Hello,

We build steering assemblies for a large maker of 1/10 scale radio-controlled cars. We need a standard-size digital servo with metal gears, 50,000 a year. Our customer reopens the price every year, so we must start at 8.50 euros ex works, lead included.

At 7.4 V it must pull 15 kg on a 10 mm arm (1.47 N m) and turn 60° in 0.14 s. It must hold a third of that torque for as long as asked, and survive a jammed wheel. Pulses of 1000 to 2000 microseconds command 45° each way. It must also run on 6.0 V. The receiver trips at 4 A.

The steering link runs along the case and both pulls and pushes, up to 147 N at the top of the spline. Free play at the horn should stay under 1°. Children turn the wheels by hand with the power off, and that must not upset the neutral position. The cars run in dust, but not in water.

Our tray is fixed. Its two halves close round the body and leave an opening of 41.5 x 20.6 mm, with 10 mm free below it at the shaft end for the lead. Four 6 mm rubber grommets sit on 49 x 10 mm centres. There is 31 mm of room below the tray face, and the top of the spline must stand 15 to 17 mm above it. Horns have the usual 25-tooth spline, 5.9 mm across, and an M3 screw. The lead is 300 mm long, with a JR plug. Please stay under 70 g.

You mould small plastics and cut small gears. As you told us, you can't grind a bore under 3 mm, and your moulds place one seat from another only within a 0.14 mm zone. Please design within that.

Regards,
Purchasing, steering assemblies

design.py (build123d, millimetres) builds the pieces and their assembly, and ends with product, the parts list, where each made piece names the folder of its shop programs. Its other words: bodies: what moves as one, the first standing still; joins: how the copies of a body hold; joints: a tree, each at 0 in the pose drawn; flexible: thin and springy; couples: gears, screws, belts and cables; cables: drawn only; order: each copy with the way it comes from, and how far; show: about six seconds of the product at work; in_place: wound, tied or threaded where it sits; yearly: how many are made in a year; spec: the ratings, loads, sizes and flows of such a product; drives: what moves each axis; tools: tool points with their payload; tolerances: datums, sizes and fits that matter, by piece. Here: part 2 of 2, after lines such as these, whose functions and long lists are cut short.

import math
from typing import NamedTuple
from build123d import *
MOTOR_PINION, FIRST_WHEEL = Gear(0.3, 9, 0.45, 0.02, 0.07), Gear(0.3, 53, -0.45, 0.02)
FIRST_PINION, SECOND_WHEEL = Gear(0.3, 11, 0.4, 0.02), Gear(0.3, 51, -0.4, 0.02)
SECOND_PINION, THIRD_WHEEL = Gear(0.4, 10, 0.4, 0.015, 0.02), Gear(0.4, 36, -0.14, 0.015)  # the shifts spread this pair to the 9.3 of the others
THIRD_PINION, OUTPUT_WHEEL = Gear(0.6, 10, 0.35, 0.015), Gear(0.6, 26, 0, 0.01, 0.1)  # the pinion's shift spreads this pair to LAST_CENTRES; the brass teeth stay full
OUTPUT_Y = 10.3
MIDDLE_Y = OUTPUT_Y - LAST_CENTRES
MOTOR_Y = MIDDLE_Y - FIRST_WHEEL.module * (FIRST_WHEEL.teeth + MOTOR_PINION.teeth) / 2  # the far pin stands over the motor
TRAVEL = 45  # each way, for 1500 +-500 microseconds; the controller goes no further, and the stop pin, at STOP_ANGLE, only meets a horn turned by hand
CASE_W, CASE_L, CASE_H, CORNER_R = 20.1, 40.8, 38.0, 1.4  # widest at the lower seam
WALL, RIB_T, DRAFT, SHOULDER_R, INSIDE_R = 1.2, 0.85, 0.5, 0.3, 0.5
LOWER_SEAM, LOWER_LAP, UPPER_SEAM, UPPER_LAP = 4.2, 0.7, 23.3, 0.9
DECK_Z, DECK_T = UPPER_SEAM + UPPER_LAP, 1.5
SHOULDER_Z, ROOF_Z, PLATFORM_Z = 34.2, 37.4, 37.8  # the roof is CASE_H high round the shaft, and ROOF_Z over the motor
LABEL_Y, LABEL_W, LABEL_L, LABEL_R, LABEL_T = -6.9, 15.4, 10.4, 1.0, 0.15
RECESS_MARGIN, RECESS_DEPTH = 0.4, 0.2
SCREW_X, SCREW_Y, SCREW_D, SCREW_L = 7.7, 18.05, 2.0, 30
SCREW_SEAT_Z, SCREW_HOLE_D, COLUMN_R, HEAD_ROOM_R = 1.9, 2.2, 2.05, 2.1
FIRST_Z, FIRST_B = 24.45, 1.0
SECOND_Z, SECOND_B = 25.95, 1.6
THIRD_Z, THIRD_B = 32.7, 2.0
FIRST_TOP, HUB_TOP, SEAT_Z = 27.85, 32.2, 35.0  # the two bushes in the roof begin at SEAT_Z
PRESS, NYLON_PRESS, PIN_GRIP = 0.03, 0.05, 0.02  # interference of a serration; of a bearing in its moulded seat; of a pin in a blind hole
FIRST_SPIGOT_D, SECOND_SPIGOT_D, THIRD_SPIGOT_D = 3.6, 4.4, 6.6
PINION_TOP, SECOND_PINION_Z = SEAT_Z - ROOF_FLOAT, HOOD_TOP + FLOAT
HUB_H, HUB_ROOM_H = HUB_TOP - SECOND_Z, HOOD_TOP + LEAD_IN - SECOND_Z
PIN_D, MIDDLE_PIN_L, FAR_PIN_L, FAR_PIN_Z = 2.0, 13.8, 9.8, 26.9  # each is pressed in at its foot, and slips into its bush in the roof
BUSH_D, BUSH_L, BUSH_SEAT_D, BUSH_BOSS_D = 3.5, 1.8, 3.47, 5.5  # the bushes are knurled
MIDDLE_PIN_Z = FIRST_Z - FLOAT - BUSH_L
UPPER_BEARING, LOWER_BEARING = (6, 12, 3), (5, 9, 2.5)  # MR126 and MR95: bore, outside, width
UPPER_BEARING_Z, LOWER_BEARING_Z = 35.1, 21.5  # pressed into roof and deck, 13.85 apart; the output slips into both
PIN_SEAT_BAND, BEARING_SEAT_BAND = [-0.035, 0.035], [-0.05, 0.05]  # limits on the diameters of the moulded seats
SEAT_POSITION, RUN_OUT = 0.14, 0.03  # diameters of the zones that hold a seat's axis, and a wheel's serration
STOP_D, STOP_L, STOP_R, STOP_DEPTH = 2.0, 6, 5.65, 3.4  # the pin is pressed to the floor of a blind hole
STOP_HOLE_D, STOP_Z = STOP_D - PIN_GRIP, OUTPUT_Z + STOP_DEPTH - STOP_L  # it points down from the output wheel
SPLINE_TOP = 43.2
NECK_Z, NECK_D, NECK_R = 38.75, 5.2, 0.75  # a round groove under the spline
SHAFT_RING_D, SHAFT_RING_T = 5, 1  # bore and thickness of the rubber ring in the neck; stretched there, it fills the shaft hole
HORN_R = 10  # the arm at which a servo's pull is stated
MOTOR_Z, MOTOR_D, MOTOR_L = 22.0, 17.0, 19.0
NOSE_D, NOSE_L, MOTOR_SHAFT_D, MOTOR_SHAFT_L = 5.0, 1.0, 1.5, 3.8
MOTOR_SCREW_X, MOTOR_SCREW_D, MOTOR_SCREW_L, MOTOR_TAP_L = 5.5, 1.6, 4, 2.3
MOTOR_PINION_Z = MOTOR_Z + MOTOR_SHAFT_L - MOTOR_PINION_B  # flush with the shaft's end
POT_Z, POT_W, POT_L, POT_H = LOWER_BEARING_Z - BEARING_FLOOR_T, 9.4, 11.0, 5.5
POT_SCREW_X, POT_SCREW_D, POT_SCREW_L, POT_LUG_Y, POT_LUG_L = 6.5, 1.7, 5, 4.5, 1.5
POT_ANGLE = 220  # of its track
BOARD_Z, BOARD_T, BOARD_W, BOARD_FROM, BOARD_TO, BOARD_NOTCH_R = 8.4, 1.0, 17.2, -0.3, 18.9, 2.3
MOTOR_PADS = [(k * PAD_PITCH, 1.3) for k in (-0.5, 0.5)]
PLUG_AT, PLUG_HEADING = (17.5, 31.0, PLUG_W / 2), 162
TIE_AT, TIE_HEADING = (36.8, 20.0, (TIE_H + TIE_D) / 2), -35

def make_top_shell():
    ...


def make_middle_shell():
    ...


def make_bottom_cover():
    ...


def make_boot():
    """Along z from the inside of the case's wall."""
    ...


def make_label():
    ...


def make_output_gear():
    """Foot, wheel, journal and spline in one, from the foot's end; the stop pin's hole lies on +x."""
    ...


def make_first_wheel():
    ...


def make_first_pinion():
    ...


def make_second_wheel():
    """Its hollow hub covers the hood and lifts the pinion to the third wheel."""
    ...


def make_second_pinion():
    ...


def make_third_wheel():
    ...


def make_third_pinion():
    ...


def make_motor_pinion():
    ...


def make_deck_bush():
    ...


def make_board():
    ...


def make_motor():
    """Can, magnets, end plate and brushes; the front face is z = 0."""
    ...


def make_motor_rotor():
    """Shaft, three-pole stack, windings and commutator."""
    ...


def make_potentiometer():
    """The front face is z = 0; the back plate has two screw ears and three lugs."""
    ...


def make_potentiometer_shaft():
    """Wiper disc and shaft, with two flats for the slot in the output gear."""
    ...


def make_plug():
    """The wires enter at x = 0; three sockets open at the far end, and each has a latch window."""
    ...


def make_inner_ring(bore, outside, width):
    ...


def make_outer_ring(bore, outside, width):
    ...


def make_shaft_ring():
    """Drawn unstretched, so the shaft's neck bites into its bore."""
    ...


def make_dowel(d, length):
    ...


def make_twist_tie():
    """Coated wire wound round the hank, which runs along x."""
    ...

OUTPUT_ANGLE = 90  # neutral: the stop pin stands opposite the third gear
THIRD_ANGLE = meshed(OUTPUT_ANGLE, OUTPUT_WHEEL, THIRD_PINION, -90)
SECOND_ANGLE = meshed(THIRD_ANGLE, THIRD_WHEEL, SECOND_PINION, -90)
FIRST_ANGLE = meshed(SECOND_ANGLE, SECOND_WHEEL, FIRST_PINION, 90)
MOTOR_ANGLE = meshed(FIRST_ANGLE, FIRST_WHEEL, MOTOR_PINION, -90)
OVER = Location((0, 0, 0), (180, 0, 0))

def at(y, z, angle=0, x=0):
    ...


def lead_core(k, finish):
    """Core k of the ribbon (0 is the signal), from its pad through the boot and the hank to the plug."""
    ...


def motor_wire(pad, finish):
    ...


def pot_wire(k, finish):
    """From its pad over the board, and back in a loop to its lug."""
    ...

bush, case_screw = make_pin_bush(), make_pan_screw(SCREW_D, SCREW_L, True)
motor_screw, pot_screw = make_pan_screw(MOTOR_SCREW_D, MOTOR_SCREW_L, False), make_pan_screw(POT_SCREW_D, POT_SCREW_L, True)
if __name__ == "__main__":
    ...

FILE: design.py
    assembly = Compound(children=[
        Location() * make_top_shell(),  # Top shell-1
        Location() * make_middle_shell(),  # Middle shell-1
        Location() * make_bottom_cover(),  # Bottom cover-1
        at(LABEL_Y, PLATFORM_Z - RECESS_DEPTH) * make_label(),  # Label-1
        *[at(y, SCREW_SEAT_Z, x=x) * OVER * case_screw for x in (-SCREW_X, SCREW_X) for y in (-SCREW_Y, SCREW_Y)],  # Case screw
        at(OUTPUT_Y, LOWER_BEARING_Z, OUTPUT_ANGLE) * make_output_gear(),  # Output gear-1
        at(OUTPUT_Y + STOP_R, STOP_Z) * make_dowel(STOP_D, STOP_L),  # Stop pin-1
        at(OUTPUT_Y, UPPER_BEARING_Z) * make_inner_ring(*UPPER_BEARING),  # Upper bearing inner ring-1
        at(OUTPUT_Y, UPPER_BEARING_Z) * make_outer_ring(*UPPER_BEARING),  # Upper bearing outer ring-1
        at(OUTPUT_Y, NECK_Z) * make_shaft_ring(),  # Shaft ring-1
        at(OUTPUT_Y, LOWER_BEARING_Z) * make_inner_ring(*LOWER_BEARING),  # Lower bearing inner ring-1
        at(OUTPUT_Y, LOWER_BEARING_Z) * make_outer_ring(*LOWER_BEARING),  # Lower bearing outer ring-1
        at(MIDDLE_Y, THIRD_Z, THIRD_ANGLE) * make_third_wheel(),  # Third wheel-1
        at(MIDDLE_Y, PINION_TOP, THIRD_ANGLE) * OVER * make_third_pinion(),  # Third pinion-1
        at(MOTOR_Y, SECOND_Z, SECOND_ANGLE) * make_second_wheel(),  # Second wheel-1
        at(MOTOR_Y, SECOND_PINION_Z, SECOND_ANGLE) * make_second_pinion(),  # Second pinion-1
        at(MIDDLE_Y, FIRST_Z, FIRST_ANGLE) * make_first_wheel(),  # First wheel-1
        at(MIDDLE_Y, FIRST_Z, FIRST_ANGLE) * make_first_pinion(),  # First pinion-1
        at(MIDDLE_Y, MIDDLE_PIN_Z) * make_dowel(PIN_D, MIDDLE_PIN_L),  # Middle pin-1
        at(MOTOR_Y, FAR_PIN_Z) * make_dowel(PIN_D, FAR_PIN_L),  # Far pin-1
        at(MIDDLE_Y, MIDDLE_PIN_Z) * make_deck_bush(),  # Deck bush-1
        *[at(y, SEAT_Z + BUSH_L) * OVER * bush for y in (MIDDLE_Y, MOTOR_Y)],  # Pin bush
        at(MOTOR_Y, MOTOR_Z) * make_motor(),  # Motor-1
        at(MOTOR_Y, MOTOR_Z) * make_motor_rotor(),  # Motor rotor-1
        at(MOTOR_Y, MOTOR_PINION_Z, MOTOR_ANGLE) * make_motor_pinion(),  # Motor pinion-1
        *[at(MOTOR_Y, DECK_Z, x=x) * motor_screw for x in (-MOTOR_SCREW_X, MOTOR_SCREW_X)],  # Motor screw
        at(OUTPUT_Y, POT_Z) * make_potentiometer(),  # Potentiometer-1
        at(OUTPUT_Y, POT_Z, OUTPUT_ANGLE) * make_potentiometer_shaft(),  # Potentiometer shaft-1
        *[at(OUTPUT_Y, POT_Z - POT_H, x=x) * OVER * pot_screw for x in (-POT_SCREW_X, POT_SCREW_X)],  # Potentiometer screw
        at(0, BOARD_Z) * make_board(),  # Board-1
        Location((0, CASE_L / 2 - WALL, LOWER_SEAM), (-90, 0, 0)) * make_boot(),  # Cable boot-1
        Location(PLUG_AT, (0, 0, PLUG_HEADING)) * make_plug(),  # Plug-1
        Location(TIE_AT, (0, 0, TIE_HEADING)) * make_twist_tie(),  # Twist tie-1
    ])


def made(name, material, finish):
    return {name: {"folder": name.lower().replace(" ", "_"), "material": material, "finish": finish}}


def hinge(name, moves, y, z, **more):
    return {"name": name, "type": "hinge", "on": "case", "moves": moves, "at": [0, y, z], "axis": [0, 0, 1], **more}


def mesh(follows, drive, pinion, wheel, between):
    return {"follows": follows, "drive": drive, "ratio": -wheel.teeth / pinion.teeth, "between": between}


def put(*copies, way=1, travel=20):
    """From above, or with way = -1 from below."""
    return {"put": list(copies), "from": [0, 0, way], "travel": travel}


def gear_seats(bush_z, bearing_z, far_z, *more):
    """A shell's limits: the seats of the output's bearing and of the far pin are placed from the middle pin's."""
    bush, bearing, far = ([0, y, z + BUSH_L / 2] for y, z in ((MIDDLE_Y, bush_z), (OUTPUT_Y, bearing_z), (MOTOR_Y, far_z)))
    return {"datums": [[0, WALL / 2 - CASE_L / 2, UPPER_SEAM], bush, bearing],
            "features": [{"at": bush, "size": PIN_SEAT_BAND}, {"at": bearing, "size": BEARING_SEAT_BAND, "position": SEAT_POSITION},
                         {"at": far, "size": PIN_SEAT_BAND, "position": SEAT_POSITION}, *more]}


def true_running(z, spigot_d):
    """A wheel's limit: its serration lies true to its teeth."""
    return {"features": [{"at": [0, 0, z], "d": spigot_d - PRESS, "position": RUN_OUT}]}


MOTOR_UNIT = "brushed iron-core DC motor 17 x 19, 7.4 V 3.2 A stall, 19000 rpm, clockwise from the shaft end with plus on the marked tag"
POT_UNIT = f"servo potentiometer 5k linear, {POT_ANGLE} degrees"
GEAR_STEEL = "case-hardening steel 16MnCr5"
TOUGH_STEEL = "alloy steel 42CrMo4"  # bar as supplied, quenched and tempered to 30 HRC

product = {
    "name": "Standard digital metal gear servo, 15 kg cm",
    "yearly": 50000,
    "pieces": {
        **made("Top shell", "PA6-GF30", "black plastic"),
        **made("Middle shell", "PA6-GF30", "black plastic"),
        **made("Bottom cover", "PA6-GF30", "black plastic"),
        **made("Label", "PET", "black plastic"),
        **made("Cable boot", "rubber NBR", "black rubber"),
        **made("Output gear", "brass C360", "brass"),
        **made("Third wheel", GEAR_STEEL, "steel"),
        **made("Second wheel", "brass C360", "brass"),
        **made("First wheel", "brass C360", "brass"),
        **made("Third pinion", TOUGH_STEEL, "steel"),
        **made("Second pinion", GEAR_STEEL, "steel"),
        **made("First pinion", TOUGH_STEEL, "steel"),
        **made("Motor pinion", TOUGH_STEEL, "steel"),
        **made("Pin bush", "brass C360", "brass"),
        **made("Deck bush", "brass C360", "brass"),
        **made("Board", "FR4", "green plastic"),
        "Motor": {"bought": MOTOR_UNIT, "material": "steel", "finish": "zinc steel", "grams": 14,
                  "threads": [{"male": False, "d": MOTOR_SCREW_D, "pitch": 0.35, "from": [x, 0, 0], "to": [x, 0, -MOTOR_TAP_L]} for x in (-MOTOR_SCREW_X, MOTOR_SCREW_X)]},
        "Motor rotor": {"bought": MOTOR_UNIT, "material": "steel", "finish": "copper", "grams": 6},
        "Potentiometer": {"bought": POT_UNIT, "material": "PBT-GF30", "finish": "dark green plastic", "grams": 1.2},
        "Potentiometer shaft": {"bought": POT_UNIT, "material": "acetal (POM)", "finish": "black plastic", "grams": 0.3},
        "Upper bearing inner ring": {"bought": "ball bearing MR126 6x12x3", "material": "bearing steel 100Cr6", "finish": "steel"},
        "Upper bearing outer ring": {"bought": "ball bearing MR126 6x12x3", "material": "bearing steel 100Cr6", "finish": "steel", "grams": 1.0},
        "Shaft ring": {"bought": f"O-ring {SHAFT_RING_D}x{SHAFT_RING_T} NBR", "material": "rubber NBR", "finish": "black rubber", "flexible": True},
        "Lower bearing inner ring": {"bought": "ball bearing MR95 5x9x2.5", "material": "bearing steel 100Cr6", "finish": "steel"},
        "Lower bearing outer ring": {"bought": "ball bearing MR95 5x9x2.5", "material": "bearing steel 100Cr6", "finish": "steel", "grams": 0.35},
        "Middle pin": {"bought": f"hardened needle roller DIN 5402 2x{MIDDLE_PIN_L}", "material": "bearing steel 100Cr6", "finish": "steel"},
        "Far pin": {"bought": f"hardened needle roller DIN 5402 2x{FAR_PIN_L}", "material": "bearing steel 100Cr6", "finish": "steel"},
        "Stop pin": {"bought": f"hardened dowel pin ISO 8734 {STOP_D:g}x{STOP_L}", "material": "bearing steel 100Cr6", "finish": "steel"},
        "Case screw": {"bought": f"TAPPING 2x{SCREW_L}", "finish": "blackened steel"},
        "Motor screw": {"bought": f"ISO7045 M{MOTOR_SCREW_D}x{MOTOR_SCREW_L}"},  # fitted with thread-locker, which isn't listed
        "Potentiometer screw": {"bought": f"TAPPING {POT_SCREW_D}x{POT_SCREW_L}"},
        "Plug": {"bought": "JR servo plug, 3 sockets at 2.54, 3.5 A, crimped on a 300 mm 22 AWG ribbon lead", "material": "PA6", "finish": "black plastic", "grams": 0.5},
        "Twist tie": {"bought": "twist tie, PVC-coated wire 1.7", "material": "PVC", "finish": "black plastic", "grams": 0.3, "flexible": True},
    },
    "tolerances": {
        "Middle shell": gear_seats(MIDDLE_PIN_Z, LOWER_BEARING_Z, FAR_PIN_Z, {"at": [0, MOTOR_Y, MOTOR_Z + NOSE_L / 2], "position": SEAT_POSITION}),
        "Top shell": gear_seats(SEAT_Z, UPPER_BEARING_Z, SEAT_Z),
        "First wheel": true_running(FIRST_B / 2, FIRST_SPIGOT_D),
        "Second wheel": true_running((HUB_ROOM_H + HUB_H) / 2, SECOND_SPIGOT_D),
        "Third wheel": true_running(THIRD_B / 2, THIRD_SPIGOT_D),
    },
    "bodies": {
        "case": ["Middle shell-1"],
        "output": ["Output gear-1", "Stop pin-1", "Upper bearing inner ring-1", "Lower bearing inner ring-1", "Potentiometer shaft-1", "Shaft ring-1"],
        "third gear": ["Third wheel-1", "Third pinion-1"],
        "second gear": ["Second wheel-1", "Second pinion-1"],
        "first gear": ["First wheel-1", "First pinion-1"],
        "rotor": ["Motor rotor-1", "Motor pinion-1"],
    },
    "joins": [
        ["Third pinion-1", "Third wheel-1", "press"], ["Second pinion-1", "Second wheel-1", "press"], ["First pinion-1", "First wheel-1", "press"],
        ["Motor rotor-1", "Motor pinion-1", "press"], ["Stop pin-1", "Output gear-1", "press"],
        ["Deck bush-1", "Middle shell-1", "press"], ["Pin bush-1", "Top shell-1", "press"], ["Pin bush-2", "Top shell-1", "press"],
        ["Middle pin-1", "Deck bush-1", "press"], ["Far pin-1", "Middle shell-1", "press"],
        ["Lower bearing outer ring-1", "Middle shell-1", "press"], ["Upper bearing outer ring-1", "Top shell-1", "press"],
        ["Label-1", "Top shell-1", "glue"],
    ],
    "joints": [
        hinge("output", "output", OUTPUT_Y, UPPER_BEARING_Z, range=[-TRAVEL, TRAVEL]),
        hinge("third gear", "third gear", MIDDLE_Y, THIRD_Z),
        hinge("second gear", "second gear", MOTOR_Y, HUB_TOP),
        hinge("first gear", "first gear", MIDDLE_Y, SECOND_Z),
        hinge("rotor", "rotor", MOTOR_Y, MOTOR_Z),
    ],
    "couples": [
        mesh("third gear", "output", THIRD_PINION, OUTPUT_WHEEL, ["Third pinion-1", "Output gear-1"]),
        mesh("second gear", "third gear", SECOND_PINION, THIRD_WHEEL, ["Second pinion-1", "Third wheel-1"]),
        mesh("first gear", "second gear", FIRST_PINION, SECOND_WHEEL, ["First pinion-1", "Second wheel-1"]),
        mesh("rotor", "first gear", MOTOR_PINION, FIRST_WHEEL, ["Motor pinion-1", "First wheel-1"]),
    ],
    # The motor (2.3 ohm) gives 3.37 mN m an ampere beyond the 0.3 A that it runs free on. With lead and bridge it stalls on 3.0 A: 9.1 mN m, and through 256 to 1 at 65%, 1.5 N m.
    # Free, 18,200 rpm give 0.14 s for 60 degrees. The rated torque, a third of stall, is held on 0.6 A (0.8 W); a stall is cut back to 0.85 A after 3 s.
    "drives": [{"joint": "output", "by": ["Motor-1", "Motor rotor-1"], "rated": 0.49, "peak": 1.47, "speed": 428, "brake": False}],
    "tools": [{"on": "Output gear-1", "at": [HORN_R, OUTPUT_Y, SPLINE_TOP], "payload_kg": 15}],
    # Supply: 6.0 to 7.4 V from the receiver, 3.0 A at stall, by the lead's red and brown cores to J1; it feeds the bridge Q1 to Q4, its gate drivers and the regulator U2.
    # Logic: 3.3 V from U2, 10 mA, for the controller U1 and the potentiometer's track.
    # Command: the orange core to J1.1 and U1. Motor: the bridge to M1 by two wires. Potentiometer: three wires to RV1, its wiper to the ADC of U1.
    # Sense, seen from above: plus on the red wire, at the motor's marked tag, turns motor and output clockwise; anticlockwise takes the wiper toward the lug at +x, on 3.3 V.
    # The gate drivers U3 and U4 never have both MOSFETs of a leg on, and brake the motor when idle; the bridge returns to ground through the shunt R3.
    # U1 is programmed on the panel: it closes the loop, keeps the output within its travel and the lead under 3.5 A, and cuts the current back before the winding overheats.
    # There is no holding brake or stop button: the loop drives the motor to hold a load, and the receiver's switch cuts the supply.
    "cables": [
        *(lead_core(k, finish) for k, finish in enumerate(("#f5a00f plastic", "#d8401a plastic", "#4f2a16 plastic"))),
        *(motor_wire(pad, finish) for pad, finish in zip(MOTOR_PADS, ("red plastic", "black plastic"))),
        *(pot_wire(k, finish) for k, finish in enumerate(("black plastic", "yellow plastic", "red plastic"))),
    ],
    "order": [
        {"put": ["Middle shell-1"]},
        put("Deck bush-1"),
        put("Lower bearing inner ring-1", "Lower bearing outer ring-1"),  # pressed by the outer ring
        put("Potentiometer-1", "Potentiometer shaft-1", way=-1, travel=35),
        put("Potentiometer screw-1", "Potentiometer screw-2", way=-1),
        {"group": "first gear", "steps": [{"put": ["First wheel-1"]}, put("First pinion-1", travel=5)]},
        {"put": ["@first gear"], "from": [1, 0, 0], "travel": 20},
        put("Middle pin-1"),
        {"group": "motor", "steps": [{"put": ["Motor-1", "Motor rotor-1"]}, put("Motor pinion-1", travel=5)]},  # an anvil backs the shaft's rear end, so the motor's bushes take no load
        put("@motor", way=-1, travel=30),
        put("Motor screw-1", "Motor screw-2"),
        put("Far pin-1"),
        {"group": "second gear", "steps": [{"put": ["Second wheel-1"]}, put("Second pinion-1", travel=5)]},
        put("@second gear"),
        {"group": "output gear", "steps": [{"put": ["Output gear-1"]}, put("Stop pin-1", way=-1)]},
        put("@output gear"),  # with the potentiometer set to half its resistance and the stop pin at mid-travel
        {"group": "third gear", "steps": [{"put": ["Third pinion-1"]}, put("Third wheel-1", travel=5)]},
        put("@third gear"),  # teeth and pins are greased now; the grease isn't drawn
        {"group": "top", "steps": [{"put": ["Top shell-1"]}, put("Pin bush-1", "Pin bush-2", way=-1), put("Upper bearing inner ring-1", "Upper bearing outer ring-1", way=-1)]},
        put("@top", travel=25),
        {"put": ["Shaft ring-1"], "in_place": "stretched"},  # over the spline, into the neck
        put("Board-1", way=-1),  # it comes programmed, with the lead threaded through the boot and all wires soldered; listed one by one
        put("Cable boot-1", way=-1),
        put("Plug-1"),
        put("Bottom cover-1", way=-1),
        put(*(f"Case screw-{k}" for k in range(1, 5)), way=-1, travel=35),
        put("Label-1", travel=10),
        {"put": ["Twist tie-1"], "in_place": "wound"},
    ],
    "show": [{"move": {"output": TRAVEL}, "seconds": 1.2}, {"move": {"output": -TRAVEL}, "seconds": 2}, {"move": {"output": TRAVEL / 2}, "seconds": 1.6}, {"move": {"output": 0}, "seconds": 1.2}],
    "spec": {"grams": 68, "volts": 7.4, "watts": 24,
             "loads": [{"joint": "output", "newton_metres": 1.47}, {"on": "Output gear-1", "newtons": 147, "way": [0, -1, 0], "at": [0, OUTPUT_Y, SPLINE_TOP]}]},
}
